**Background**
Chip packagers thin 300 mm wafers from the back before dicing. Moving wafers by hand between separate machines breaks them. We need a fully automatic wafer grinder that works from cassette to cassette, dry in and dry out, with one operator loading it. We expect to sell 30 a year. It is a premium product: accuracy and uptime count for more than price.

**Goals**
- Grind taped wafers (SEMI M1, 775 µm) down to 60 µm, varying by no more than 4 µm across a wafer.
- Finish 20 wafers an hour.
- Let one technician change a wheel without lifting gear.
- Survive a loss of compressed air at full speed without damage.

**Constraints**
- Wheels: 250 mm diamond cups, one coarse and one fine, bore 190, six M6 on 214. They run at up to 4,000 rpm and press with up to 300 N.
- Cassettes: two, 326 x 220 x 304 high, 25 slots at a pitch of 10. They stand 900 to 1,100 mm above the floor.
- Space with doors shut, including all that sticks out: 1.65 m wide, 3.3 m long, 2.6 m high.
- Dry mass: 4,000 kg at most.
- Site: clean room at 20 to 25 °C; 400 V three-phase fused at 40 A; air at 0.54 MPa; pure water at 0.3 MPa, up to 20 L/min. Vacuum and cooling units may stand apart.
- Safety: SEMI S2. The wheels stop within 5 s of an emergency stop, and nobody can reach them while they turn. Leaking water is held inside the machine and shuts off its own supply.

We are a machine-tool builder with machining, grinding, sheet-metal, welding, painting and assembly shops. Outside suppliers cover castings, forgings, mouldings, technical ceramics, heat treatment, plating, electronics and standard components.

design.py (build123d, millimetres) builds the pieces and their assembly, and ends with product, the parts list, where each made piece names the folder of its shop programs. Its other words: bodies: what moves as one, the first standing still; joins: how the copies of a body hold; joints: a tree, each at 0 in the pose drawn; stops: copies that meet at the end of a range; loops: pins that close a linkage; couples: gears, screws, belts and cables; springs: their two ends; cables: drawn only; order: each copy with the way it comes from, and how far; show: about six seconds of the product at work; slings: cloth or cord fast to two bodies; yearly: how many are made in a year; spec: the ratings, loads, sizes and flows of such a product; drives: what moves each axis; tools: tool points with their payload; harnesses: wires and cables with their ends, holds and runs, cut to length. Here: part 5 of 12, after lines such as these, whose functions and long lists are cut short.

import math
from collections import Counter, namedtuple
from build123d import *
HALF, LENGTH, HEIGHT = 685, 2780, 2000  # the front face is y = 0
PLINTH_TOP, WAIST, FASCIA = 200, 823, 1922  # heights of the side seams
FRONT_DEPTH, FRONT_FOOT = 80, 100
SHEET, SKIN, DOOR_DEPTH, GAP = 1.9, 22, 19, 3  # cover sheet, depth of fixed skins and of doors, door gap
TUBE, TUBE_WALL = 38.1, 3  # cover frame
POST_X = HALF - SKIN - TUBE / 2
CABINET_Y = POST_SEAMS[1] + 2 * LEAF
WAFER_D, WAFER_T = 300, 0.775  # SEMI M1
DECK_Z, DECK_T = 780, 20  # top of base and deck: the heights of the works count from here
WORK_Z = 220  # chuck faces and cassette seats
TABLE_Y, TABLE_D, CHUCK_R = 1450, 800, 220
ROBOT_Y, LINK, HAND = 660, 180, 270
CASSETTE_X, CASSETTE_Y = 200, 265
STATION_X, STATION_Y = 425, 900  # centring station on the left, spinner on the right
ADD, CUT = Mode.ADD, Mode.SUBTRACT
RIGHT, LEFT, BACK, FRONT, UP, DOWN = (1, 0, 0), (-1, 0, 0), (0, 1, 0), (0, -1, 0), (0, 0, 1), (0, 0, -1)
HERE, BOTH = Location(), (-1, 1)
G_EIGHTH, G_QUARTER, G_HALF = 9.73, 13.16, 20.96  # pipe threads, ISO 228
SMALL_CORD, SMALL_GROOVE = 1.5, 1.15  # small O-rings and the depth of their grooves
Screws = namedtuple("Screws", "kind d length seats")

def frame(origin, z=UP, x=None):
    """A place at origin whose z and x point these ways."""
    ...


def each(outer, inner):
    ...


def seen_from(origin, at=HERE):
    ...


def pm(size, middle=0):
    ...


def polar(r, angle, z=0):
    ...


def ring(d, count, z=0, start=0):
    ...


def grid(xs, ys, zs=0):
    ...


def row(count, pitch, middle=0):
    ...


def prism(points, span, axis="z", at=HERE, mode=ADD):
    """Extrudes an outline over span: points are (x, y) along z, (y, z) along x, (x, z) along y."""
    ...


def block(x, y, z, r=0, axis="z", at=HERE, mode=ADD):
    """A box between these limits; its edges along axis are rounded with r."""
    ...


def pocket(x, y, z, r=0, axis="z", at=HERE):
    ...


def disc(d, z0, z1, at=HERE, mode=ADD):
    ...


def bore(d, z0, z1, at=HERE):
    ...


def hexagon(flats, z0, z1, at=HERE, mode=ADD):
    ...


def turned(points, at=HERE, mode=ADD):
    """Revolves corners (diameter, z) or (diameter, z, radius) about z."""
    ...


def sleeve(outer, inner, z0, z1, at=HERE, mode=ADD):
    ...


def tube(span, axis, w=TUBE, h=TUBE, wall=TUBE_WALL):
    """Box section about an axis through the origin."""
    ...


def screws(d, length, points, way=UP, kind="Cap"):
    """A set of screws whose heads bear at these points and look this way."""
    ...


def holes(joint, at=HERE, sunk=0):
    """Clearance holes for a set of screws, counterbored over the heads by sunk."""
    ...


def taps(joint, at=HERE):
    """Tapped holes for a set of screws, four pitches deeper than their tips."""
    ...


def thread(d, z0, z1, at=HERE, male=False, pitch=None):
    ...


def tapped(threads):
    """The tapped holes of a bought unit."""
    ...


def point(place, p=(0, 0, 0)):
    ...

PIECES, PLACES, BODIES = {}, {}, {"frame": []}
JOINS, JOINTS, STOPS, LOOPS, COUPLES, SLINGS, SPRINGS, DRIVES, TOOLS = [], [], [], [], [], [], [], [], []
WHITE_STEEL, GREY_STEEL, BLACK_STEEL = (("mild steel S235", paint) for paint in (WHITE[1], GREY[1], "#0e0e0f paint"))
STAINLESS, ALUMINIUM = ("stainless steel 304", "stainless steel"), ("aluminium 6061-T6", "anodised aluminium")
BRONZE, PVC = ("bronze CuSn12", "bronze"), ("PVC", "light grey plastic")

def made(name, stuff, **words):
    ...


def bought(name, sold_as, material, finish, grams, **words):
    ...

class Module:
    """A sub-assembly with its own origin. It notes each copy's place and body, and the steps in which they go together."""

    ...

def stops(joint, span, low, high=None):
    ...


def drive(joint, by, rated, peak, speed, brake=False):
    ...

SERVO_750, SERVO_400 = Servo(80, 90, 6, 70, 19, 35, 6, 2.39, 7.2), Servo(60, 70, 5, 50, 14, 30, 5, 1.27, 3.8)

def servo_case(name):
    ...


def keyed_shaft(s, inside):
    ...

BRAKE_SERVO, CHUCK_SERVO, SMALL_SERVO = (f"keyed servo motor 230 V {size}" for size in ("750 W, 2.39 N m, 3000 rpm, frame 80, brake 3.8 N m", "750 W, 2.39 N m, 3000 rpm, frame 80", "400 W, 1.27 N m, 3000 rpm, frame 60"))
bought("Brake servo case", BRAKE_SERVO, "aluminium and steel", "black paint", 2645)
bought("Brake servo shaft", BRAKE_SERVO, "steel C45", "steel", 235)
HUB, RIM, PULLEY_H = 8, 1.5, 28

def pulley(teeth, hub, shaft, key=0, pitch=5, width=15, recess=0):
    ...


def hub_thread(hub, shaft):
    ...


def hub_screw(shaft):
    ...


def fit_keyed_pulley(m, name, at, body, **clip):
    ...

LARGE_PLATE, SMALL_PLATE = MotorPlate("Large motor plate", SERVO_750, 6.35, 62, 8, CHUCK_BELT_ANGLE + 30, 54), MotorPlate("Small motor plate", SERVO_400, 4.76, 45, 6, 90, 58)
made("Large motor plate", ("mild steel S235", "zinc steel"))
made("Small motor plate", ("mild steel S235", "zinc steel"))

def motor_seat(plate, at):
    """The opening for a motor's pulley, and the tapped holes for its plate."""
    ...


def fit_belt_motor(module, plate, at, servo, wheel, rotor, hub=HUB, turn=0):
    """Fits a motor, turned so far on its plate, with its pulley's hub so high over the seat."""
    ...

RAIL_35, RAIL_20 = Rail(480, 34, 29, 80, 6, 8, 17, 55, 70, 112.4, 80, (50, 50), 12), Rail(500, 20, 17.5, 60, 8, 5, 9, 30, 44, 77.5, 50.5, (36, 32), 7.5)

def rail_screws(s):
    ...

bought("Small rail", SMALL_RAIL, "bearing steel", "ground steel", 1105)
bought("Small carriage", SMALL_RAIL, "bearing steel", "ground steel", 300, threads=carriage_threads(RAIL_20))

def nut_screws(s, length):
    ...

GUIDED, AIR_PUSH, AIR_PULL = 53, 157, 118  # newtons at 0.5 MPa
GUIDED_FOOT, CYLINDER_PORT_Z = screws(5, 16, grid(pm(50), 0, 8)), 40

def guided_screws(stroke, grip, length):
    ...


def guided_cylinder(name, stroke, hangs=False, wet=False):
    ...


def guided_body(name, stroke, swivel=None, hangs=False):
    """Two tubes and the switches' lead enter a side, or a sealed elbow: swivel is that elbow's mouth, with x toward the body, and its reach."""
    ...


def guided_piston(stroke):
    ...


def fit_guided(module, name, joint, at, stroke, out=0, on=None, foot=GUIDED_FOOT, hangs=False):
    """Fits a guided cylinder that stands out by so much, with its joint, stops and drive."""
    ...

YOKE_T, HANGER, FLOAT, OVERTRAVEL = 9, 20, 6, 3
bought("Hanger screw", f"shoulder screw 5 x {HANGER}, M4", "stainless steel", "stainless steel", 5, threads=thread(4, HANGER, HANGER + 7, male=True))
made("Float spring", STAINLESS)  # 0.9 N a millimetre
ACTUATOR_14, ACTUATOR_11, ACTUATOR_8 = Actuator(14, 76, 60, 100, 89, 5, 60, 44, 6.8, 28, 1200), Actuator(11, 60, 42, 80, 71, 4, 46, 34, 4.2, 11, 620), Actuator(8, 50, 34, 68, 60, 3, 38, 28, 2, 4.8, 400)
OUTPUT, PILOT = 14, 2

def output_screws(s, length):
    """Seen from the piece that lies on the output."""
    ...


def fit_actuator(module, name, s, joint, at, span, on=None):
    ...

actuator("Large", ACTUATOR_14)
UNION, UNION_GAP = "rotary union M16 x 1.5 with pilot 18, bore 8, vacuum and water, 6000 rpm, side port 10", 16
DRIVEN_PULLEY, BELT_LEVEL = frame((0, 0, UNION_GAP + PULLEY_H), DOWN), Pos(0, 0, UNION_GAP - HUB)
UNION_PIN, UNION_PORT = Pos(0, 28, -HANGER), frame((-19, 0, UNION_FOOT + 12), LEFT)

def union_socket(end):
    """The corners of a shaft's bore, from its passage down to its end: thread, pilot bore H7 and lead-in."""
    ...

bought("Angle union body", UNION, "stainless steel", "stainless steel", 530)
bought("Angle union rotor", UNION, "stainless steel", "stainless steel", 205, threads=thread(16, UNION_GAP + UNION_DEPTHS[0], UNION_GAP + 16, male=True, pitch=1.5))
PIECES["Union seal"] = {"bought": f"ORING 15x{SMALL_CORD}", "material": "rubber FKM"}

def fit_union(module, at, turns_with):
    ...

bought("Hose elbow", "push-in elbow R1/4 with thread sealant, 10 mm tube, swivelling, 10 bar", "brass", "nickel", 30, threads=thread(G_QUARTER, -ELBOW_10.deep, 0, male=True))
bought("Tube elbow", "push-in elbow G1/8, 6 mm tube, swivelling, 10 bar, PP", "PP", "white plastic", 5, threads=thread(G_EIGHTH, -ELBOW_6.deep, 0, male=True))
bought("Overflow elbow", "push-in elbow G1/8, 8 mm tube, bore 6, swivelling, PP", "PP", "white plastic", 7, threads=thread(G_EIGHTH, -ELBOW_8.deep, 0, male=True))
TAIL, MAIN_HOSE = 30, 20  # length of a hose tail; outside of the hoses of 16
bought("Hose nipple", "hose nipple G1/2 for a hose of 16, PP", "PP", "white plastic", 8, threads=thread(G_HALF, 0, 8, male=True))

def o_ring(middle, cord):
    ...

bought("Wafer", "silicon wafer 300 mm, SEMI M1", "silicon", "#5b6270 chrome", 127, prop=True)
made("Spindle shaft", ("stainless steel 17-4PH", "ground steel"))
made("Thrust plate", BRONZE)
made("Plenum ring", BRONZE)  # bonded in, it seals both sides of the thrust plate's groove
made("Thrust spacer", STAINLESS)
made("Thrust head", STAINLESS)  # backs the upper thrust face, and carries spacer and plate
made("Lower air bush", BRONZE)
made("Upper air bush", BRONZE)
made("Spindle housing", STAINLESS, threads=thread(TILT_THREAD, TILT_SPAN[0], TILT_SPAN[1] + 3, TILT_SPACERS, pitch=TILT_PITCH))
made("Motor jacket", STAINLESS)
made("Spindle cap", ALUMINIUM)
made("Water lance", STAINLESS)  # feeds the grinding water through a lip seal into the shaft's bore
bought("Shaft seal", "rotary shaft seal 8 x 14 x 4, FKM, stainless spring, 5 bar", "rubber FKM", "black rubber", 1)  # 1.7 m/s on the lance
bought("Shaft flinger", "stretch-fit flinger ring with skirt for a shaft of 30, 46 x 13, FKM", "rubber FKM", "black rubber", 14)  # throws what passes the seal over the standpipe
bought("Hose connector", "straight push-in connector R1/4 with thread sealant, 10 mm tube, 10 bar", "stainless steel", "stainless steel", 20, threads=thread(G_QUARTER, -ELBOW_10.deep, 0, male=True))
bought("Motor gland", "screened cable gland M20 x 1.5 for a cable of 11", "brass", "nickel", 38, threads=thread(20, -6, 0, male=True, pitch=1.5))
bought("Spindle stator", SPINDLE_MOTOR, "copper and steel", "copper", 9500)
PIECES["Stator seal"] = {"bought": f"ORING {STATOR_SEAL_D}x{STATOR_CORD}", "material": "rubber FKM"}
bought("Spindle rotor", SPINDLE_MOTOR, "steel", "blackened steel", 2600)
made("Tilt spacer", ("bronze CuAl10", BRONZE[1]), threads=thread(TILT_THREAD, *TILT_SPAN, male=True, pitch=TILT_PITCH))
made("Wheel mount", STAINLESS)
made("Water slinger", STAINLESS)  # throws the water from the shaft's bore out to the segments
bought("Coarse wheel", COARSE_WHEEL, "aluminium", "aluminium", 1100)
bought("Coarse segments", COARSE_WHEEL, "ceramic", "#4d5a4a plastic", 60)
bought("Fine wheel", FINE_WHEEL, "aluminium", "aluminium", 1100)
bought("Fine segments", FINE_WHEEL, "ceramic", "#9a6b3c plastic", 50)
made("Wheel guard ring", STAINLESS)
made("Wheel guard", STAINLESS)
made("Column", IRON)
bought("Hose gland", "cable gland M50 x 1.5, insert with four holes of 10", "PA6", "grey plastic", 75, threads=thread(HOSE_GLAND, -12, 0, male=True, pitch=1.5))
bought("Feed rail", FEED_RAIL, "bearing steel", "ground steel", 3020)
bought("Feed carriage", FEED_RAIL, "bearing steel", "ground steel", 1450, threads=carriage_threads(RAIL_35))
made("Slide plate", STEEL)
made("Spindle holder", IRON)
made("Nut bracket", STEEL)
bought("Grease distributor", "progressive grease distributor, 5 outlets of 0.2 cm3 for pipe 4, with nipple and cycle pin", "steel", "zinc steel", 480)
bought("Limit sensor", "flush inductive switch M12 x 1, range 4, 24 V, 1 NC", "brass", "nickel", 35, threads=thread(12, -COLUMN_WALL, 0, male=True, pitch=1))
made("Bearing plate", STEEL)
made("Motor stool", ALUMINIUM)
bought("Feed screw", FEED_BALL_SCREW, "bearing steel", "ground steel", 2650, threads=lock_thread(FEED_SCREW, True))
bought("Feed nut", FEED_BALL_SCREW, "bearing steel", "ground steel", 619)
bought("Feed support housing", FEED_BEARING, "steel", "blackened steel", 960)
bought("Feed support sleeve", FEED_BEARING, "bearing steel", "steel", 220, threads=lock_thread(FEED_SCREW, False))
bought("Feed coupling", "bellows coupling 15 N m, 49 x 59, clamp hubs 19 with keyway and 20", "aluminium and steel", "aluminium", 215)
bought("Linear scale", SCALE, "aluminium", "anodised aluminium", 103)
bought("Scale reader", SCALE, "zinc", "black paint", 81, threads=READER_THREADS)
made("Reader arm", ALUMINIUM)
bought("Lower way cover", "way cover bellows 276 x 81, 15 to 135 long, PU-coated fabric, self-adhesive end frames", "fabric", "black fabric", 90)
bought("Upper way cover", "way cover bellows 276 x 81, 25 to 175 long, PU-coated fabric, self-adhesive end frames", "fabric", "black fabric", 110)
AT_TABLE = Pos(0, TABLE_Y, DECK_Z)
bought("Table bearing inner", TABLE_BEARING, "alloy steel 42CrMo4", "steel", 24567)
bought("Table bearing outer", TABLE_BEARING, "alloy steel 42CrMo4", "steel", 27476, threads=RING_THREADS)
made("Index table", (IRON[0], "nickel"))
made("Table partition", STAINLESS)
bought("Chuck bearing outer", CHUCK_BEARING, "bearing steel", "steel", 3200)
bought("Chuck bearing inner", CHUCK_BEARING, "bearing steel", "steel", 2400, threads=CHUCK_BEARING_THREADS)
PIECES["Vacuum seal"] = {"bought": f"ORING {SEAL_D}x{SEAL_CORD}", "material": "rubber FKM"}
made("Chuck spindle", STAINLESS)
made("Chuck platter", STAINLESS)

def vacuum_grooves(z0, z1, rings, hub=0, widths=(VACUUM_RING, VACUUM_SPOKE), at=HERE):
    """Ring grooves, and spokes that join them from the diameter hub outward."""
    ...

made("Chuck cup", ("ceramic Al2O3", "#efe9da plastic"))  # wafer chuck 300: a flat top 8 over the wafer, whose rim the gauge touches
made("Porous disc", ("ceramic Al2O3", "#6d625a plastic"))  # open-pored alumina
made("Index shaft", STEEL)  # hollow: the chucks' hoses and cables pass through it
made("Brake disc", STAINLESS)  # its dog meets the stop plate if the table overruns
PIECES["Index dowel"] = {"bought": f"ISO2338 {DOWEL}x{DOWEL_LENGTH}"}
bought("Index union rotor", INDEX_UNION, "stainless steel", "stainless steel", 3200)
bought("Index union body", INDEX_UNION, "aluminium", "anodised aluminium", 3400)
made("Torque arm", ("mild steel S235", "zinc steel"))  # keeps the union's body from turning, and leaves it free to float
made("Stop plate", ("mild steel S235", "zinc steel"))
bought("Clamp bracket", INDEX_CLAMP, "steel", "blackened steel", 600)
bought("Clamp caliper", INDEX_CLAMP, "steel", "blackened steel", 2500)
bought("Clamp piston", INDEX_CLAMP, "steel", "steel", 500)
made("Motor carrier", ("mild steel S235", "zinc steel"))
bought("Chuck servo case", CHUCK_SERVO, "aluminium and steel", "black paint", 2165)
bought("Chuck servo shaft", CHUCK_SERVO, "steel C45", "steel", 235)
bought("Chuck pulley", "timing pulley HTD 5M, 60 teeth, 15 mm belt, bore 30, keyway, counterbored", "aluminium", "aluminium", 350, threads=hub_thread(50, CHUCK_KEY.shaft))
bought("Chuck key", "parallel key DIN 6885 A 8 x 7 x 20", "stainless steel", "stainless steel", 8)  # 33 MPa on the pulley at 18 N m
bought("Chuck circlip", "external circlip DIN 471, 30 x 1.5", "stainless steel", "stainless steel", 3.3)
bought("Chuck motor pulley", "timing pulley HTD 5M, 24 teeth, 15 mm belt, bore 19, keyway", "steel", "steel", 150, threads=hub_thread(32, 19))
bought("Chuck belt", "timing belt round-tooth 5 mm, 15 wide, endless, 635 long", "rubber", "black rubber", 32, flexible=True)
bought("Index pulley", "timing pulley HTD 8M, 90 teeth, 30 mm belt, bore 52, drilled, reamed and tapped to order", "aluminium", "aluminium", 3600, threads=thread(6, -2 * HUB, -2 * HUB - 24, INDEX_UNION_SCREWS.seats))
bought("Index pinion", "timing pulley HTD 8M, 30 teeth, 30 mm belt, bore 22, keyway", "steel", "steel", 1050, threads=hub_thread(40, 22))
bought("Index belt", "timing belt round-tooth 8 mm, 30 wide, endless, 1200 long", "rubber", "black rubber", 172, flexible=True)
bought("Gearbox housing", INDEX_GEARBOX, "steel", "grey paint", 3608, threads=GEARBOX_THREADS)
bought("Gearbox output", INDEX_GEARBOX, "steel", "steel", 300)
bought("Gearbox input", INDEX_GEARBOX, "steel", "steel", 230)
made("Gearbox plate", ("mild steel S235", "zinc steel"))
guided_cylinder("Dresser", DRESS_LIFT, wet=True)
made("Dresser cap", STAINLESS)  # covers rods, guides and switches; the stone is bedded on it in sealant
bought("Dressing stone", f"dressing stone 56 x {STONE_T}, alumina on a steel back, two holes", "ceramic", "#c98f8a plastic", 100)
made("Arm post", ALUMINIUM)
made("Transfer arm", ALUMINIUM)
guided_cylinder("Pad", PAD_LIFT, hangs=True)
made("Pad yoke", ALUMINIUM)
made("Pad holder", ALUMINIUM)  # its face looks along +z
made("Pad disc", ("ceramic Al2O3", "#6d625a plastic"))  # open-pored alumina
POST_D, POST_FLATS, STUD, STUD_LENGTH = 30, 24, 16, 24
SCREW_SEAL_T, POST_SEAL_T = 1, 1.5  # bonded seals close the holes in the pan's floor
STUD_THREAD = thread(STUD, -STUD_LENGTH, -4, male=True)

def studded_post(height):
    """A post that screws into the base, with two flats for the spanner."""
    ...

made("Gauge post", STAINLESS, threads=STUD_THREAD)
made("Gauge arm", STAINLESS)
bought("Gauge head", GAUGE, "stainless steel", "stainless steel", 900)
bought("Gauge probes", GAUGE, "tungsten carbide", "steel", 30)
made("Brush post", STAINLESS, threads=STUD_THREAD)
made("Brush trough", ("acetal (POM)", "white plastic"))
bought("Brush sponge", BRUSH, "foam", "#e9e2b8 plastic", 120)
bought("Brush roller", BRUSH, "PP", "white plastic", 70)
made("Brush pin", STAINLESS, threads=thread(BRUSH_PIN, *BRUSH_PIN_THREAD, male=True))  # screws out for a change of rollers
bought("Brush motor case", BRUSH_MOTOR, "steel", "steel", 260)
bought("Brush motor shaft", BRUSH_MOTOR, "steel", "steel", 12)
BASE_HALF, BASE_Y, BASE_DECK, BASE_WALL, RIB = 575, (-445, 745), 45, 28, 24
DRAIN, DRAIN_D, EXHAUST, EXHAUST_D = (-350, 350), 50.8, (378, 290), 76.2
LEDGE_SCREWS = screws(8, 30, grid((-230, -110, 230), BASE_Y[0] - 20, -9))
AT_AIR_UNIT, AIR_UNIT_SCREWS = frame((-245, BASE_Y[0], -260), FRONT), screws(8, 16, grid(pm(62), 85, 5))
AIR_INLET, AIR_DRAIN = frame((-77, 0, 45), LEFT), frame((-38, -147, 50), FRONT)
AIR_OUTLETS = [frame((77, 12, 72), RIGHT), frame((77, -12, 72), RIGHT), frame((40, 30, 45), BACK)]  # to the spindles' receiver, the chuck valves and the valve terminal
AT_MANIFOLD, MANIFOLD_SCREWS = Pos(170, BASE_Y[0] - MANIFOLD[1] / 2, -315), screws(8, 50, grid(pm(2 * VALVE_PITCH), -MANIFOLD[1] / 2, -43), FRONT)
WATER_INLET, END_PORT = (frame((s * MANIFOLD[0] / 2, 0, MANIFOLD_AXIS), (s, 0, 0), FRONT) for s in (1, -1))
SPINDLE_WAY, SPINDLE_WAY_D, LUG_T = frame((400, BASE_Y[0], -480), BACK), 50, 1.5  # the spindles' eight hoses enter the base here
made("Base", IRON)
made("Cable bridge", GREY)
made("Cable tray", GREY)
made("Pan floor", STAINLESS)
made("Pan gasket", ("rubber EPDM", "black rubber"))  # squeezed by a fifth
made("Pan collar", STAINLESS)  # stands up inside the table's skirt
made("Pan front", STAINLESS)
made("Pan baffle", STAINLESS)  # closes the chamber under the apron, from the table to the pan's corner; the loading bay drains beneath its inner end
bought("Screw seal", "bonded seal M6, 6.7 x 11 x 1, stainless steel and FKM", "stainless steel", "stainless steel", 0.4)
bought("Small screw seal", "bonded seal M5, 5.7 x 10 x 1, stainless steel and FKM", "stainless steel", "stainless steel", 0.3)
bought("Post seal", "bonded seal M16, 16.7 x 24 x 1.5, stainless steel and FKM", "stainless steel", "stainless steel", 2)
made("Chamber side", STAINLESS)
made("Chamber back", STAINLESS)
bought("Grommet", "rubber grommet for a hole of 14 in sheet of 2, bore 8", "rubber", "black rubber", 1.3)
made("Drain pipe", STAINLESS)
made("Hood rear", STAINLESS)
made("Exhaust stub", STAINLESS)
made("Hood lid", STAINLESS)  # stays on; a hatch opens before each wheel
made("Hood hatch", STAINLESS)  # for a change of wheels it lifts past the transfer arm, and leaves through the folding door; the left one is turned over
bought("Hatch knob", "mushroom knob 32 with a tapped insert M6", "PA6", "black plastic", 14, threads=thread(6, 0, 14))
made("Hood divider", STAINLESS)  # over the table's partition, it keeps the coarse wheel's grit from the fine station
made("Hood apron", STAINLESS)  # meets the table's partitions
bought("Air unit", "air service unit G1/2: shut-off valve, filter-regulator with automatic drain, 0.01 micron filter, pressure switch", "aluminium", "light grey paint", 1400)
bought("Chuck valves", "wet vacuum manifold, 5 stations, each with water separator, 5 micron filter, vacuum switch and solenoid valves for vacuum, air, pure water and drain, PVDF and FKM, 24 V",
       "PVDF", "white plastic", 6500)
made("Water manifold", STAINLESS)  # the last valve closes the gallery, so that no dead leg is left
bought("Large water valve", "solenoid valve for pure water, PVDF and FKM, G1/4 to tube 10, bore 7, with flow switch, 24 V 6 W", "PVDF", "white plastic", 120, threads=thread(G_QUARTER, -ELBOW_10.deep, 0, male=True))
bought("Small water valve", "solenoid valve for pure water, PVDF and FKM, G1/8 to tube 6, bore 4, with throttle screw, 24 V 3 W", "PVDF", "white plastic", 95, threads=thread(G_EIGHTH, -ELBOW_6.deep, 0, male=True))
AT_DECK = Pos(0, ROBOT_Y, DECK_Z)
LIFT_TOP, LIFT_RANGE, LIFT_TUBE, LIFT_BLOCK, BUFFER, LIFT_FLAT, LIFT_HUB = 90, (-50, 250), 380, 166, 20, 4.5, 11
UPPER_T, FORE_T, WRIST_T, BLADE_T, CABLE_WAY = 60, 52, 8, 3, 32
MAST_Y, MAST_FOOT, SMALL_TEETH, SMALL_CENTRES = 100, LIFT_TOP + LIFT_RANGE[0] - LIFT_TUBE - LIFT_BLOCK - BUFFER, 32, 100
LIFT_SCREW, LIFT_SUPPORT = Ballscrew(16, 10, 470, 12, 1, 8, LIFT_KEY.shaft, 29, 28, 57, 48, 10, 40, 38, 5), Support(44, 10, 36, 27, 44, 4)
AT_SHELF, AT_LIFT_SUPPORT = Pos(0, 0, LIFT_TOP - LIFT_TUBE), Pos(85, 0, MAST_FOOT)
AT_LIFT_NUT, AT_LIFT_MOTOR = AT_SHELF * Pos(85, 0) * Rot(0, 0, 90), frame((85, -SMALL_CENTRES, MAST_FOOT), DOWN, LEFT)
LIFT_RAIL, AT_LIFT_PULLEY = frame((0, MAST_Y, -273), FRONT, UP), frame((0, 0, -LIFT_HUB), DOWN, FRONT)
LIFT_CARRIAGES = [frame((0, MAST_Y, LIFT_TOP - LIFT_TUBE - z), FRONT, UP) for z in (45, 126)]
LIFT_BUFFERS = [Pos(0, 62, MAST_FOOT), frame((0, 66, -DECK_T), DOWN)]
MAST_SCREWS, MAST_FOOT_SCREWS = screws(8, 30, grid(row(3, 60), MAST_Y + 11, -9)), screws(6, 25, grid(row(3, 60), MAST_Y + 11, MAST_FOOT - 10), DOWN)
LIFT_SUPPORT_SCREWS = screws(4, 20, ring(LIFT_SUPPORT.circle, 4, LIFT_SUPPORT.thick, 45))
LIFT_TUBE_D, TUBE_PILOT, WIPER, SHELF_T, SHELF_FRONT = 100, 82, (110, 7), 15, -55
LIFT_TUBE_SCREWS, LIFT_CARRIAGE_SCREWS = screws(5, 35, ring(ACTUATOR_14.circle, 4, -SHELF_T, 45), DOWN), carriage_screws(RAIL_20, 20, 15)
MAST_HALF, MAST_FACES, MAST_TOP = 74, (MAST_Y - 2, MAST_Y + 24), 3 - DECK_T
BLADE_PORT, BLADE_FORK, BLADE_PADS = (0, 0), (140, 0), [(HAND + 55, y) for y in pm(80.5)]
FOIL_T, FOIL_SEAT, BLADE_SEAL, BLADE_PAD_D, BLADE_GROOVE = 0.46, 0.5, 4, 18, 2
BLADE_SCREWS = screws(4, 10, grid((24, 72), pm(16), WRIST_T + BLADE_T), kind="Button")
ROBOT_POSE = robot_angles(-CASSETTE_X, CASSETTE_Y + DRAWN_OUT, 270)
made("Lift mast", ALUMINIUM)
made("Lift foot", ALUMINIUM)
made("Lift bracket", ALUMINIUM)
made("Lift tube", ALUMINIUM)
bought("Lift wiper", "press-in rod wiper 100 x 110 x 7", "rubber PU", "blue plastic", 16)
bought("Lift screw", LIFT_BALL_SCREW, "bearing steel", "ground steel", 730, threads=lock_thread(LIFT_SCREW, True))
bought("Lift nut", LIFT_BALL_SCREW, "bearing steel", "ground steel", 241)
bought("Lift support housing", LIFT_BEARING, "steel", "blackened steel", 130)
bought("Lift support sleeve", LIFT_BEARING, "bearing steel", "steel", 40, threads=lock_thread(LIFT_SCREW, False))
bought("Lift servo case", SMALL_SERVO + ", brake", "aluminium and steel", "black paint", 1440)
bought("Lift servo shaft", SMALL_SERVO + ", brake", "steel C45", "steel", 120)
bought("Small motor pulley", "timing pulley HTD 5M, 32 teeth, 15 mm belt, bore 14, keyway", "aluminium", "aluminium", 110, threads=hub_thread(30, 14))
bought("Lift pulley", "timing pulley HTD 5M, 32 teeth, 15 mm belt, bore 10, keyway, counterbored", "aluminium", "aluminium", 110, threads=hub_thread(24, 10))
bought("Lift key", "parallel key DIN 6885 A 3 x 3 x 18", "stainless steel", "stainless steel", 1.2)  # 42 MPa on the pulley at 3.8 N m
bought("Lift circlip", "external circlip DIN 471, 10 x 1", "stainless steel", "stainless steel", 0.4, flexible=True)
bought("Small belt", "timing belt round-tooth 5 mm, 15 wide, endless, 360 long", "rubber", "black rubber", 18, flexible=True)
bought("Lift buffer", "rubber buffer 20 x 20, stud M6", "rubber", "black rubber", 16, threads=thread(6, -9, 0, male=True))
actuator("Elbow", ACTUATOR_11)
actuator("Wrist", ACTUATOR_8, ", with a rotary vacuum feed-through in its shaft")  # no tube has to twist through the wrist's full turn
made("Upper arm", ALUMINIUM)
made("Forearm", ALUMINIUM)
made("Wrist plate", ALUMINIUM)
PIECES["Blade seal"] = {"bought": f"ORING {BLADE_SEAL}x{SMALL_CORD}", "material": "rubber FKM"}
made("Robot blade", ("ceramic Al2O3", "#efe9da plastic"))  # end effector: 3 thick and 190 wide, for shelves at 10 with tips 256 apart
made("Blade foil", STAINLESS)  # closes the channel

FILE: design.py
def fit_robot(deck):
    m, lift, rotor, spins = Module("robot lift unit", deck.at), "robot lift", "lift motor", "lift screw"
    m.joint(lift, "slide", AT_LIFT_NUT, LIFT_RANGE)
    m.joint(spins, "hinge", AT_LIFT_SUPPORT * frame((0, 0, 0), DOWN))
    m.joint(rotor, "hinge", AT_LIFT_MOTOR)
    m.put("Lift mast")
    m.put("Small rail", LIFT_RAIL, FRONT)
    m.screw(rail_screws(RAIL_20), LIFT_RAIL)
    m.put("Small carriage", LIFT_CARRIAGES, UP, 400, lift)
    bracket = m.put("Lift bracket", AT_SHELF, FRONT, body=lift)
    m.screw(LIFT_CARRIAGE_SCREWS, LIFT_CARRIAGES, lift)
    screw, nut = m.unit(HERE, [("Lift screw", spins, AT_LIFT_SUPPORT), ("Lift nut", lift, AT_LIFT_NUT)], UP, 560)
    m.screw(nut_screws(LIFT_SCREW, 20), AT_LIFT_NUT, lift)
    m.put("Lift tube", AT_SHELF, travel=250, body=lift)
    m.screw(LIFT_TUBE_SCREWS, AT_SHELF, lift)
    m.unit(AT_LIFT_SUPPORT, [("Lift support housing", None), ("Lift support sleeve", spins)], DOWN)
    m.put("Lift foot", (0, 0, MAST_FOOT), DOWN)
    m.screw(MAST_FOOT_SCREWS)
    m.screw(LIFT_SUPPORT_SCREWS, AT_LIFT_SUPPORT, singly=True)
    low = m.put("Lift buffer", LIFT_BUFFERS[0], travel=12)
    motor, small = fit_belt_motor(m, SMALL_PLATE, AT_LIFT_MOTOR, "Lift servo", "Small motor pulley", rotor, LIFT_HUB, 180)
    large = AT_LIFT_SUPPORT * AT_LIFT_PULLEY
    wheels = [small, fit_keyed_pulley(m, "Lift", large, spins, way="opened")]
    m.screw(hub_screw(2 * LIFT_FLAT), large, spins)
    COUPLES.append({"follows": spins, "drive": lift, "ratio": 360 / LIFT_SCREW.lead, "between": [screw, nut], "unit": True})
    COUPLES.append({"follows": rotor, "drive": spins, "between": wheels, "belt": m.put("Small belt", large, "threaded")})
    newtons = 0.9 * 2000 * math.pi / LIFT_SCREW.lead
    drive(lift, motor, SERVO_400.torque * newtons, SERVO_400.peak * newtons, 300, brake=True)
    stops(lift, LIFT_RANGE, (bracket, low), (bracket, deck.put("Lift buffer", LIFT_BUFFERS[1], DOWN)))
    deck.take(m, DOWN, 220)
    deck.screw(MAST_SCREWS)
    deck.put("Lift wiper", travel=160, press="Deck-1")
    at, carrier = Pos(0, 0, LIFT_TOP), lift
    for joint, name, s, piece, thick, length, angle, limits in zip(
            ("shoulder", "elbow", "wrist"), ("Large", "Elbow", "Wrist"), (ACTUATOR_14, ACTUATOR_11, ACTUATOR_8), ("Upper arm", "Forearm", "Wrist plate"),
            (UPPER_T, FORE_T, WRIST_T), (35, 35, 12), ROBOT_POSE, ((-110, 230), pm(165), (-100, 260))):
        fit_actuator(deck, name, s, (joint, angle), at, [round(v - angle) for v in limits], carrier)
        root = at * Pos(0, 0, OUTPUT) * Rot(0, 0, angle)
        deck.put(piece, root, body=joint)
        deck.screw(output_screws(s, length), root, joint)
        at, carrier = root * Pos(LINK, 0, thick), joint
    deck.put("Blade seal", root * Pos(*BLADE_PORT, WRIST_T - SMALL_GROOVE / 2), body="wrist")
    hand = Module("robot hand", deck.at * root, "wrist")
    blade = hand.put("Robot blade")
    hand.put("Blade foil", (0, 0, FOIL_SEAT - FOIL_T), DOWN, glue=blade)
    deck.take(hand, UP, 100)
    deck.screw(BLADE_SCREWS, root, "wrist")
    deck.put("Wafer", root * Pos(HAND, 0, WRIST_T + BLADE_T), body="wrist", rests=blade)  # held by vacuum
    TOOLS.append({"on": blade, "at": point(deck.at * root, (HAND, 0, WRIST_T + BLADE_T)), "payload_kg": 0.3})


# ============================================================ centring station and spinner
# Origin: on the station's axis, in the top of the deck. Both have the same belt-driven vacuum spindle.
STATION_BEARING = math.degrees(math.atan2(STATION_Y - ROBOT_Y, STATION_X))
CENTRING, SPINNER = Pos(-STATION_X, STATION_Y - ROBOT_Y) * Rot(0, 0, -STATION_BEARING), Pos(STATION_X, STATION_Y - ROBOT_Y) * Rot(0, 0, -90)
STATION_TOP, STATION_PILOT, STATION_BEARINGS, BRIDGE_Z = 62, 60, (48, -18), -72
JAW_STROKE, SHIELD_LIFT, SHIELD_TOP, SHIELD_ARM_T, BOWL_D = 25, 100, 190, 4.76, 370
AT_STATION_MOTOR, AT_STATION_UNION = Pos(SMALL_CENTRES, 0, BRIDGE_Z) * Rot(0, 0, 90), Pos(0, 0, BRIDGE_Z)
STATION_UNIONS = {"aligner": AT_STATION_UNION, "spinner": AT_STATION_UNION * Rot(0, 0, 90)}  # each port looks where its hose goes
JAW_SEAT, JAW_Z = 40, 100
JAWS = [Rot(0, 0, a) * frame((0, JAW_SEAT, JAW_Z), BACK, LEFT) for a in (0, 180)]
JAW_BACK, JAW_TOP = JAW_SEAT + JAW_STROKE + GUIDED, 186
JAW_PIN_D, JAW_PIN_SHANK, JAWS_SHUT = 12.7, 8, WAFER_D + 0.3  # shut, the pins leave the largest wafer 0.1
JAW_PINS = [polar((JAWS_SHUT + JAW_PIN_D) / 2, a, JAW_TOP) for a in (60, 120)]
RISER = SHIELD_TOP - SHIELD_LIFT - GUIDED
AT_SHIELD_CYLINDER = Pos(215, 0, RISER) * Rot(0, 0, -90)
NOZZLES = [Rot(0, 0, a) * Pos(167, 0, SHIELD_TOP) for a in (30, 50)]
NOZZLE_PORT, NOZZLE_DIP = Pos(1, 0, 15), 27
BOWL_DRAIN, GUTTER_Z = (20, 130), 48
STATION_END, STATION_FLAT, STATION_SHAFT_D, STATION_NOSE, STATION_RINGS = BRIDGE_Z + UNION_GAP, 11, 31.75, (30, WORK_Z - 25, WORK_Z - 15), row(4, 24, 70)
STATION_SEAT, STATION_JOURNAL = 46.985, 25.01  # for 6005 bearings: N7 and k5
STATION_SEAL_Z, AT_NOTCH_POST, NOTCH_POST_H = WORK_Z - 20, CENTRING * Pos(0.5 - WAFER_D / 2, 0), 165
STATION_SCREWS, STATION_TOP_SCREWS = screws(6, 25, ring(92, 3, 10, 60)), screws(5, 16, ring(59, 3, STATION_TOP + 6))
BRIDGE_SCREWS = screws(6, 65, grid((-30, 130), pm(45), BRIDGE_Z), DOWN)
# The bare wafer lies on the station chuck, so its face has narrow grooves and no screws: 106 MPa in a wafer of 0.05 at 0.8 bar.
STATION_GROOVES, STATION_PORT, STATION_HUB = (2.5, 2.5), (4.2, -2.5), (52, -39)  # widths; diameter and depth of the port and of the hub
SMALL_CHUCK_SCREWS = Screws("Button", 4, 10, [Rot(0, 0, a) * frame((20, 0, WORK_Z - 32), RIGHT) for a in range(0, 360, 120)])
JAW_SCREWS, SHIELD_ARM_SCREWS = guided_screws(JAW_STROKE, 12, 20), guided_screws(SHIELD_LIFT, SHIELD_ARM_T, 12)
SHIELD_SCREWS = screws(5, 16, [polar(168, a, SHIELD_TOP + SHIELD_ARM_T) for a in pm(14)])
RISER_SCREWS, NOZZLE_SCREW = screws(5, 55, grid(pm(50), 0, 8)), screws(4, 20, [(0, 14, 7)])


made("Station housing", ALUMINIUM)
def make_station_housing():
    seat = STATION_SEAT
    with BuildPart() as p:
        turned([(seat, 1 - DECK_T), (48, -DECK_T), (STATION_PILOT - 2, -DECK_T), (STATION_PILOT - 0.05, 1 - DECK_T), (STATION_PILOT - 0.05, 0), (110, 0), (110, 10), (72, 10, 2), (72, STATION_TOP),
                (48, STATION_TOP), (seat, STATION_TOP - 1), (seat, STATION_BEARINGS[0]), (42, STATION_BEARINGS[0]), (42, STATION_BEARINGS[1] + 12), (seat, STATION_BEARINGS[1] + 12)])
        holes(STATION_SCREWS)
        taps(STATION_TOP_SCREWS)
    return p.part


STATION_BALLS = "sealed stainless ball bearing 6005-2RS, 25 x 47 x 12"
bought("Station bearing outer", STATION_BALLS, "stainless steel", "stainless steel", 55)
def make_station_bearing_outer():
    with BuildPart() as p:
        sleeve(47, 32.5, 0, 12)
    return p.part


bought("Station bearing inner", STATION_BALLS, "stainless steel", "stainless steel", 25)
def make_station_bearing_inner():
    with BuildPart() as p:
        sleeve(32, 25, 0, 12)
    return p.part


made("Station shaft", STAINLESS)
def make_station_shaft():
    end, journal, (upper, lower), (nose, neck, top) = STATION_END, STATION_JOURNAL, STATION_BEARINGS, STATION_NOSE
    with BuildPart() as p:
        turned([(23, end), (23.98, end + 0.5), (23.98, lower - 4), (journal, lower - 1), (journal, lower + 13), (journal - 0.5, lower + 13), (journal - 0.5, upper - 1),
                (journal, upper - 1), (journal, upper + 12), (STATION_SHAFT_D, upper + 12), (STATION_SHAFT_D, neck - 1), (nose - 0.04, neck - 1), (nose - 0.04, top - 1.5),
                (nose - 1.5, top), (8, top), *union_socket(end)])
        sleeve(nose, nose - 2 * SMALL_GROOVE, *pm(1, STATION_SEAL_Z), mode=CUT)
        pocket((STATION_FLAT, 13), pm(8), (end, end + PULLEY_H))  # flat for the pulley's set screw
        taps(SMALL_CHUCK_SCREWS)
    return p.part


PIECES["Station seal"] = {"bought": f"ORING 27x{SMALL_CORD}", "material": "rubber FKM"}
def make_station_seal():
    return o_ring(STATION_NOSE[0] - SMALL_GROOVE, SMALL_CORD)  # stretched into its groove


made("Station chuck", ("PEEK", "#b9a78a plastic"))

def make_station_chuck():
    skirt, nose, foot, floor = STATION_SHAFT_D + 0.1, STATION_NOSE[0], *(z - WORK_Z for z in STATION_NOSE[1:])
    with BuildPart() as p:
        turned([(8, floor), (nose, floor), (nose, foot + 2.5), (skirt, foot), (skirt, STATION_HUB[1]), STATION_HUB, (STATION_HUB[0], foot), (120, -8), (120, -0.5), (119, 0),
                (STATION_PORT[0], 0), STATION_PORT, (8, STATION_PORT[1])])
        vacuum_grooves(-1, 0, STATION_RINGS, widths=STATION_GROOVES)
        holes(SMALL_CHUCK_SCREWS, (0, 0, -WORK_Z), 8)
    return p.part


made("Station bridge", ALUMINIUM)
def make_station_bridge():
    with BuildPart() as p:
        block((-40, 140), pm(52), (BRIDGE_Z, -DECK_T))
        pocket((-40, 140), pm(38), (BRIDGE_Z + 9.5, 0))
        bore(30, 0, 10, AT_STATION_UNION)
        motor_seat(SMALL_PLATE, AT_STATION_MOTOR)
        holes(BRIDGE_SCREWS)
        bore(4, HANGER, HANGER + 10, each(list(STATION_UNIONS.values()), UNION_PIN))  # M4
    return p.part


bought("Station servo case", SMALL_SERVO, "aluminium and steel", "black paint", 1180)
def make_station_servo_case():
    return servo_case("Station")


bought("Station servo shaft", SMALL_SERVO, "steel C45", "steel", 120)
def make_station_servo_shaft():
    return keyed_shaft(SERVO_400, 70)


bought("Station pulley", "timing pulley HTD 5M, 32 teeth, 15 mm belt, bore 24", "aluminium", "aluminium", 100, threads=hub_thread(38, 24))
def make_station_pulley():
    return pulley(SMALL_TEETH, 38, 24)


made("Centring block", ALUMINIUM)
def make_centring_block():
    with BuildPart() as p:
        block(pm(60), pm(JAW_SEAT), (STATION_TOP, JAW_Z + 18), 4)
        bore(36, STATION_TOP, JAW_Z + 18)
        holes(STATION_TOP_SCREWS, sunk=60)
        taps(GUIDED_FOOT, JAWS)
    return p.part


guided_cylinder("Jaw", JAW_STROKE)
def make_jaw_cylinder():
    return guided_body("Jaw", JAW_STROKE)


def make_jaw_piston():
    return guided_piston(JAW_STROKE)


made("Centring jaw", ALUMINIUM)
def make_centring_jaw():
    stem = [(30, JAW_Z - 15, 5), (30, JAW_TOP - 10, 10), (50, JAW_TOP - 10), (50, JAW_TOP)]
    with BuildPart() as p:
        prism(stem + [(-x, *rest) for x, *rest in stem[::-1]], (JAW_BACK, JAW_BACK + 12), "y")
        prism([(-88, JAW_BACK), (88, JAW_BACK), (88, 143, 5), (0, 167, 20), (-88, 143, 5)], (JAW_TOP - 10, JAW_TOP))
        bore(JAW_PIN_SHANK, -10, 0, JAW_PINS)
        holes(JAW_SCREWS, JAWS[0])
    return p.part


made("Centring pin", ("PEEK", "#b9a78a plastic"))
def make_centring_pin():
    top, shank = WORK_Z + 5 - JAW_TOP, JAW_PIN_SHANK - 0.06
    with BuildPart() as p:
        turned([(0, -9), (shank - 1, -9), (shank, -8), (shank, 0), (JAW_PIN_D, 0), (JAW_PIN_D, top - 2), (10, top), (0, top)])
    return p.part


made("Spinner bowl", PVC)
def make_spinner_bowl():
    floor, gutter, rim = STATION_TOP + 6, GUTTER_Z + 8, SHIELD_TOP - 12
    with BuildPart() as p:
        turned([(35, STATION_TOP), (90, STATION_TOP), (220, GUTTER_Z), (BOWL_D, GUTTER_Z, 4), (BOWL_D, rim), (BOWL_D - 10, rim), (BOWL_D - 10, gutter + 5, 5), (300, gutter), (226, gutter),
                (90, floor), (45, floor), (45, rim), (35, rim)])
        bore(G_HALF, GUTTER_Z, gutter, BOWL_DRAIN)
        holes(STATION_TOP_SCREWS)
    return p.part


made("Notch post", ALUMINIUM, threads=STUD_THREAD)
def make_notch_post():
    with BuildPart() as p:
        studded_post(NOTCH_POST_H)
        bore(12, NOTCH_POST_H - 32, NOTCH_POST_H)  # M12 x 1
        bore(10, NOTCH_POST_H - 50, NOTCH_POST_H)
        bore(12.5, 0, POST_D, frame((0, 0, NOTCH_POST_H - 34), FRONT))  # cable
    return p.part


bought("Notch sensor", "laser reflex sensor M12 x 1, spot 0.3 at 20, 24 V", "stainless steel", "stainless steel", 30, threads=thread(12, -20, 30, male=True, pitch=1))
def make_notch_sensor():  # looks up at the wafer's edge while the chuck turns
    with BuildPart() as p:
        disc(12, -20, 35)
        hexagon(17, 0, 4)
        bore(7, 34, 35)
    return p.part


made("Spinner shield", PVC)
def make_spinner_shield():
    with BuildPart() as p:
        turned([(BOWL_D - 24, 72), (BOWL_D - 16, 72), (BOWL_D - 16, SHIELD_TOP), (WAFER_D + 12, SHIELD_TOP), (WAFER_D + 12, SHIELD_TOP - 8), (BOWL_D - 24, SHIELD_TOP - 24)])
        taps(SHIELD_SCREWS)
        taps(NOZZLE_SCREW, NOZZLES)
    return p.part


made("Shield arm", STAINLESS)
def make_shield_arm():
    with BuildPart() as p:
        block((140, 232), pm(52), (SHIELD_TOP, SHIELD_TOP + SHIELD_ARM_T), 6)
        bore(WAFER_D + 12, SHIELD_TOP, SHIELD_TOP + 5)
        holes(SHIELD_SCREWS)
        holes(SHIELD_ARM_SCREWS, AT_SHIELD_CYLINDER)
    return p.part


made("Shield riser", ALUMINIUM)
def make_shield_riser():
    with BuildPart() as p:
        block(pm(58), pm(18), (-RISER, 0), 3)
        holes(RISER_SCREWS)
    return p.part


guided_cylinder("Shield", SHIELD_LIFT, hangs=True)  # without air its rod lock keeps the shield up round the wafer
def make_shield_cylinder():
    return guided_body("Shield", SHIELD_LIFT, hangs=True)


def make_shield_piston():
    return guided_piston(SHIELD_LIFT)


bought("Spray nozzle", "flat spray nozzle with foot, 27 degrees down, PVDF, tube 6", "PVDF", "white plastic", 10)
def make_spray_nozzle():  # on the raised shield it aims at the wafer's middle
    with BuildPart() as p:
        block((-9, 7), (-7, 20), (0, 3), 2)
        block((-9, 7), (4, 20), (0, 7), 2)
        prism([(7, 3), (7, 15), (-7, 15), (-15, 9), (-12, 3)], pm(6), "y")
        bore(6, -9, 0, NOZZLE_PORT)
        bore(1.2, 0, 18, Pos(0, 0, 12.5) * Rot(0, -90 - NOZZLE_DIP, 0))
        holes(NOZZLE_SCREW)
    return p.part


def fit_station(deck, name, at):
    """A vacuum spindle through the deck, with its motor, belt and rotary union underneath."""
    m, rotor = Module(f"{name} spindle", deck.at * at), f"{name} motor"
    housing = m.put("Station housing")
    rings = [m.unit((0, 0, z), [("Station bearing outer", None), ("Station bearing inner", name)], way) for z, way in zip(STATION_BEARINGS, (UP, DOWN))]
    m.put("Station shaft", travel=140, body=name, press=[inner for _, inner in rings])
    JOINS.extend([outer, housing, "press"] for outer, _ in rings)
    deck.take(m)
    deck.screw(STATION_SCREWS, at)
    large = deck.put("Station pulley", at * AT_STATION_UNION * DRIVEN_PULLEY, DOWN, body=name)
    deck.screw(hub_screw(2 * STATION_FLAT), at * AT_STATION_UNION * DRIVEN_PULLEY, name)
    b = Module(f"{name} drive", deck.at * at)
    b.put("Station bridge")
    motor, small = fit_belt_motor(b, SMALL_PLATE, AT_STATION_MOTOR, "Station servo", "Small motor pulley", rotor, turn=180)  # the socket lies clear of both tensioning screws
    deck.take(b, DOWN)
    deck.screw(BRIDGE_SCREWS, at)
    COUPLES.append({"follows": rotor, "drive": name, "between": [small, large], "belt": deck.put("Small belt", at * AT_STATION_UNION * BELT_LEVEL, "threaded")})
    fit_union(deck, at * STATION_UNIONS[name], name)
    m.joint(name, "hinge")
    m.joint(rotor, "hinge", AT_STATION_MOTOR)
    drive(name, motor, SERVO_400.torque, SERVO_400.peak, (3000 if name == "spinner" else 60) * 6)
    deck.put("Spinner bowl" if name == "spinner" else "Centring block", at, travel=160)
    heads = at * Pos(0, 0, SCREW_SEAL_T * (name == "spinner"))
    if name == "spinner":
        deck.put("Small screw seal", each(heads, STATION_TOP_SCREWS.seats), travel=160)
    deck.screw(STATION_TOP_SCREWS, heads)
    deck.put("Station seal", at * Pos(0, 0, STATION_SEAL_Z), "opened", body=name)
    deck.put("Station chuck", at * Pos(0, 0, WORK_Z), body=name)
    deck.screw(SMALL_CHUCK_SCREWS, at, name, singly=True)


# ============================================================ deck and cassette stands
DECK_HALF, DECK_FRONT = 615, FRONT_DEPTH + TUBE
SLOTS, SLOT_PITCH, FIRST_SLOT, CASSETTE_HALF, CASSETTE_SPAN = 25, 10, 40, 163, (-140, 80)
STANDS = [Pos(x, CASSETTE_Y - ROBOT_Y, WORK_Z) for x in pm(CASSETTE_X)]
STAND_T, STAND_LEGS = 12, [(-135, -90), (135, -90), (0, 55)]
STAND_SCREWS, NEST_DEPTH, NEST_LEAD = screws(6, 16, [(x, y, -7) for x, y in STAND_LEGS]), 5, 3
DECK_SCREWS = screws(6, 16, grid((-560, 0, 560), DECK_FRONT + TUBE / 2 - ROBOT_Y, -9))
NEST_KEY = (200, 8)  # a rib under the wafers' axis, 30 off the nest's middle: a cassette that is turned round rides on it, out of the sensor's reach
STAND_SENSOR, NEST = (60, 30), (pm(CASSETTE_HALF + 0.3), (CASSETTE_SPAN[0] - 0.3, CASSETTE_SPAN[1] + 0.3))
SENSOR_D, SENSOR_GAP = 18, 0.3  # the cassette's sensor, and how far its face lies under the seat: on PP it has a tenth of its range
DECK_SPAN, MAST_SLOT = (DECK_FRONT + 2 - ROBOT_Y, TABLE_Y + BASE_Y[0] - 2 - ROBOT_Y), (pm(MAST_HALF + 10), (MAST_FACES[0] - 0.05, MAST_FACES[1] + 0.05))
DECK_WAYS, BRUSH_WAY = grid(pm(570), -60), (187.5, 240, 0)  # holes for cables and tubes
LOCK_WAYS, SENSOR_WAYS, BRUSH_LEAD_WAY = grid(pm(590), 215 - ROBOT_Y), [(*point(at, (*STAND_SENSOR, 0))[:2], 0) for at in STANDS], (400, 318, 0)
JAW_WAYS = [tuple(point(CENTRING, (0, y, 0))) for y in pm(-JAW_SEAT - CYLINDER_PORT_Z)]
AT_BOWL_WAY, BOWL_WAY = SPINNER * Pos(*BOWL_DRAIN), 56  # with room for the drain hose's clip
DECK_EARTH = screws(6, 14, [(-420, -90, -DECK_T - LUG_T)], DOWN)


made("Deck", ALUMINIUM)
def make_deck():
    with BuildPart() as p:
        block(pm(DECK_HALF), DECK_SPAN, (-DECK_T, 0), 10)
        bore(LIFT_TUBE_D + 4, -DECK_T, 0)
        bore(WIPER[0], -WIPER[1], 0)
        pocket(*MAST_SLOT, (-DECK_T, MAST_TOP), 8)
        bore(10, -DECK_T, 0, grid(pm(480), (-420, 40)))  # M10 for lifting eyes
        bore(STATION_PILOT, -DECK_T, 0, [CENTRING, SPINNER])
        bore(32, -DECK_T, 0, DECK_WAYS)
        bore(BOWL_WAY, -DECK_T, 0, AT_BOWL_WAY)
        bore(9, -DECK_T, 0, BRUSH_WAY)
        bore(24, -DECK_T, 0, [*LOCK_WAYS, *SENSOR_WAYS, *JAW_WAYS, BRUSH_LEAD_WAY])  # an M12 plug passes
        taps(DECK_EARTH)
        bore(6, -14, 0, LIFT_BUFFERS[1])
        holes(DECK_SCREWS, sunk=10)
        holes(LEDGE_SCREWS, seen_from(AT_DECK, AT_TABLE), 10)
        holes(MAST_SCREWS, sunk=10)
        bore(STUD, -DECK_T, 0, [*each(grid(pm(CASSETTE_X), CASSETTE_Y - ROBOT_Y), STAND_LEGS), AT_NOTCH_POST])
        bore(STATION_SCREWS.d, -40, 0, each([CENTRING, SPINNER], STATION_SCREWS.seats))
        taps(BRIDGE_SCREWS, [CENTRING, SPINNER])
        taps(RISER_SCREWS, SPINNER * AT_SHIELD_CYLINDER)
    return p.part


made("Stand leg", ALUMINIUM, threads=STUD_THREAD)
def make_stand_leg():
    with BuildPart() as p:
        studded_post(WORK_Z - STAND_T)
        taps(STAND_SCREWS, seen_from(Pos(*STAND_LEGS[0], -WORK_Z)))
    return p.part


made("Cassette stand", ALUMINIUM)
def make_cassette_stand():
    with BuildPart() as p:
        block(pm(CASSETTE_HALF + 9), (CASSETTE_SPAN[0] - 9, CASSETTE_SPAN[1] + 9), (-STAND_T, NEST_DEPTH), 12)
        pocket(*NEST, (0, NEST_DEPTH), 9)
        chamfer(p.faces().sort_by(Axis.Z)[-1].inner_wires()[0].edges(), NEST_LEAD)
        block(pm(NEST_KEY[0] / 2), pm(NEST_KEY[1] / 2), (0, NEST_DEPTH), NEST_KEY[1] / 2)
        bore(SENSOR_D, -STAND_T, 0, STAND_SENSOR)
        holes(STAND_SCREWS, sunk=8)
    return p.part


bought("Cassette sensor", "capacitive sensor M18 x 1, flush, range 8, adjustable, 24 V", "brass", "nickel", 60, threads=thread(SENSOR_D, -45, -SENSOR_GAP, male=True, pitch=1))
def make_cassette_sensor():
    with BuildPart() as p:
        disc(SENSOR_D, -55, -SENSOR_GAP)
        hexagon(24, -STAND_T - 4, -STAND_T)
        sockets("Cassette sensor")
    return p.part


bought("Cassette", "open wafer cassette 300 mm, 25 slots at 10, with locating groove", "PP", "black plastic", 2300, prop=True)
def make_cassette():  # wafer slots 300: bottoms 302 apart, shelf tips 256 apart
    wall, key = WAFER_D / 2 + 1, NEST_KEY[1] / 2 + 0.5
    comb = [corner for k in range(SLOTS) for z in [FIRST_SLOT + k * SLOT_PITCH] for corner in ((wall, z - 3), (128, z - 2), (128, z), (wall, z))]
    side = [(wall, 10), *comb, (wall, 296)]
    with BuildPart() as p:
        block(pm(CASSETTE_HALF), CASSETTE_SPAN, (0, 304), 10)
        prism(side + [(-x, z) for x, z in side[::-1]], CASSETTE_SPAN, "y", mode=CUT)
        disc(16, 10, 296, [polar(wall + 8, a) for a in pm(40, 270)])  # back stops
        prism([(-key - 2, 0), (key + 2, 0), (key, NEST_DEPTH + 0.5), (-key, NEST_DEPTH + 0.5)], pm(NEST_KEY[0] / 2 + 5), "x", mode=CUT)
    return p.part


def build_handler():
    """The deck with robot, stations and cassette stands."""
    m = Module("handler", AT_DECK)
    m.put("Deck")
    m.screw(DECK_EARTH)
    fit_station(m, "aligner", CENTRING)
    for k, at in enumerate(JAWS, 1):
        name, jaw = f"centring jaw {k}", CENTRING * Rot(0, 0, 180 * (k - 1)) * Pos(0, JAW_STROKE)
        fit_guided(m, "Jaw", name, CENTRING * at, JAW_STROKE, JAW_STROKE)
        holder = m.put("Centring jaw", jaw, body=name)
        m.screw(JAW_SCREWS, jaw * JAWS[0], name)
        m.put("Centring pin", each(jaw, JAW_PINS), body=name, glue=holder)
    m.put("Notch post", AT_NOTCH_POST)
    m.put("Notch sensor", AT_NOTCH_POST * Pos(0, 0, NOTCH_POST_H))
    fit_station(m, "spinner", SPINNER)
    m.put("Hose nipple", SPINNER * Pos(*BOWL_DRAIN, GUTTER_Z), DOWN)
    name, at = "spinner shield", SPINNER * AT_SHIELD_CYLINDER
    m.put("Shield riser", at)
    fit_guided(m, "Shield", name, at, SHIELD_LIFT, foot=RISER_SCREWS, hangs=True)
    shield = Module("shield", AT_DECK * SPINNER, name)
    shield.put("Spinner shield")
    shield.put("Shield arm")
    shield.screw(SHIELD_SCREWS)
    shield.put("Spray nozzle", NOZZLES)
    shield.screw(NOZZLE_SCREW, NOZZLES)
    m.take(shield)
    m.screw(SHIELD_ARM_SCREWS, at, name)
    for at in STANDS:
        m.put("Stand leg", each(at * Pos(0, 0, -WORK_Z), STAND_LEGS))
        m.put("Cassette stand", at)
        m.screw(STAND_SCREWS, at)
        m.put("Cassette sensor", at * Pos(*STAND_SENSOR), DOWN, 20)
    fit_robot(m)
    return m


# ============================================================ feet and plinth
BEAM_W, BEAM_H, BEAM_WALL, PAD_PLATE, FLOOR_T = 76.2, 101.6, 6.35, 19.05, 4.76
BEAM_Z, WEDGE_H = PLINTH_TOP - BEAM_H / 2, PLINTH_TOP - BEAM_H - PAD_PLATE
FEET_Y, FOOT_BOLTS, FOOT_BOLT_Y, REAR_CROSS = (160, 1192, 2490), (595, 525), 35, 2440
WEDGE_X, PAD_HOLE, GROMMET_HOLE, BRACKET_T = 566, 58, 50, 9.53
WEDGES = [Pos(x, y) * Rot(0, 0, 180 * (x < 0)) for x in pm(WEDGE_X) for y in FEET_Y]
WEDGE_THREADS = thread(12, WEDGE_H, WEDGE_H - 20, grid([x - WEDGE_X for x in FOOT_BOLTS], pm(FOOT_BOLT_Y)))
FOOT_SCREWS = screws(12, 35, grid([s * x for s in BOTH for x in FOOT_BOLTS], [y + FOOT_BOLT_Y for y in FEET_Y], WEDGE_H + PAD_PLATE))
SILL_SCREWS = screws(8, 16, grid(0, (170, 1000, 2000), TUBE_WALL - TUBE / 2))
SILLS = [Pos(x, 0, PLINTH_TOP + TUBE / 2) for x in pm(POST_X)]
CABINET_SCREWS = screws(8, 16, grid(pm(POST_X), (2320, 2650), PLINTH_TOP + FLOOR_T))
DOOR_RAIL_X, DOOR_POST_TOP, DOOR_TRAVEL = 400, 990, 400
DOOR_RAIL_SCREWS = rail_screws(RAIL_20)._replace(seats=[rail_screws(RAIL_20).seats[k] for k in (0, 2, 5, 7)])  # half of the holes do for a door of 11 kg
DOOR_RAILS = [frame((x, FRONT_DEPTH, DOOR_POST_TOP - RAIL_20.length / 2), FRONT, UP) for x in pm(DOOR_RAIL_X)]
DOOR_POSTS = [Pos(x, FRONT_DEPTH + TUBE / 2, PLINTH_TOP) for x in pm(DOOR_RAIL_X)]
AT_DOOR_CYLINDER, DOOR_CYLINDER_SCREWS = Pos(-482, 65, 890), screws(6, 16, grid(pm(23), 0, -6), DOWN)
AT_DECK_BEAM = Pos(0, DECK_FRONT + TUBE / 2, DECK_Z - DECK_T - TUBE / 2)
AT_FLOOR, AT_RECEIVER, RECEIVER_D = Pos(0, 620, PLINTH_TOP), Pos(330, 350, PLINTH_TOP + FLOOR_T), 270
RECEIVER_INLET = frame((0, RECEIVER_D / 2 + 40, point(AT_TABLE * AT_AIR_UNIT * AIR_OUTLETS[0])[2] - AT_RECEIVER.position.Z), BACK)
RECEIVER_OUTLETS, RECEIVER_SCREWS = [frame((x, RECEIVER_D / 2 + 20, 225), BACK) for x in pm(-12)], screws(8, 16, grid(pm(120), pm(120), 6))
# The vacuum unit and the spindles' chiller stand apart, so that neither shakes or warms the machine.
# Hoses run straight under the floor: air, pure water and the rinse drain each to an elbow below what it serves, the others to twin outlets
FLOOR_ELBOWS = [(*point(port, (0, 0, TAIL + 10 * MAIN_HOSE + 1))[:2], PLINTH_TOP) for port in (
    AT_TABLE * AT_AIR_UNIT * AIR_INLET, AT_TABLE * AT_MANIFOLD * WATER_INLET, AT_DECK * SPINNER * Pos(*BOWL_DRAIN))]
FLOOR_STEMS = grid((DRAIN[0], -430, 390, 450), 600, PLINTH_TOP)  # the separators' drain, vacuum, and the coolant's flow and return
TWIN_PORTS = [frame((x, 15, 28), BACK) for x in pm(-11)]
UTILITY_X, HOSE_WAY, DRAIN_HOSE_WAY = [x for x, _, _ in FLOOR_STEMS + FLOOR_ELBOWS], 30, 60
AT_UTILITIES = frame((0, LENGTH - SKIN, BEAM_Z), BACK)
BELLY_HALF, BELLY_Y, BELLY_RIM = 480, (840, CABINET_Y - SHEET), 20  # a drip tray of 22 litres
# Kerbs fence in the fittings on the service floor, which are set in sealant; what leaks there runs through a notch into the tray
KERB_X, KERB_Y, SCUPPER_Y = (270, 612), (560, 1068), (900, 1000)
WATER_ENTRY, INLET_VALVE = 5, (44, 110)  # the pure water's place among the utilities; its valve's diameter and length
AT_INLET_VALVE, INLET_VALVE_TAIL = AT_UTILITIES * Pos(UTILITY_X[WATER_ENTRY], 0), frame((0, 0, -INLET_VALVE[1]), DOWN)
INLET_VALVE_LEAD = (0, -INLET_VALVE[0] / 2, 20 - INLET_VALVE[1])
AT_DRAIN_TEE, TEE_BRANCH, TEE_SOCKET = Pos(DRAIN[0], TABLE_Y + DRAIN[1], BEAM_Z), frame((0, -36, 0), FRONT), 30
COUPLING_TAIL, ELBOW_TAILS = frame((0, 0, -12), DOWN), [Pos(0, 0, 10), frame((0, 14, BEAM_Z - PLINTH_TOP), BACK)]
FLOOR_VENTS = grid(row(4, 112, -25), row(16, 16, -275) + row(16, 16, 74))  # the filter unit's air leaves here
AT_LEAK_SENSOR = Pos(240, 900, PLINTH_TOP + SHEET)


bought("Levelling wedge", "levelling wedge 245 x 195 x 80, 8000 kg", "cast iron", "#57575b paint", 19000, threads=WEDGE_THREADS)
def make_levelling_wedge():
    with BuildPart() as p:
        block(pm(122.5), pm(97.5), (0, 52), 8)
        block((-108, 110), pm(80), (52, 64))  # sliding wedge
        block((-122.5, 98), pm(92), (64, WEDGE_H), 8)
        pocket((-125, -112), pm(62), (24, 44))
        disc(38, 0, 3, frame((122.5, 0, 28), RIGHT))
        hexagon(24, 3, 16, frame((122.5, 0, 28), RIGHT))  # adjusting screw
        tapped(WEDGE_THREADS)
    return p.part


made("Plinth side", BLACK_STEEL)
def make_plinth_side():
    with BuildPart() as p:
        tube((FRONT_DEPTH, LENGTH - FLOOR_T), "y", BEAM_W, BEAM_H, BEAM_WALL)
        taps(SILL_SCREWS, (0, 0, (BEAM_H + TUBE) / 2))
        taps(CABINET_SCREWS, (-POST_X, 0, -BEAM_Z))
    return p.part
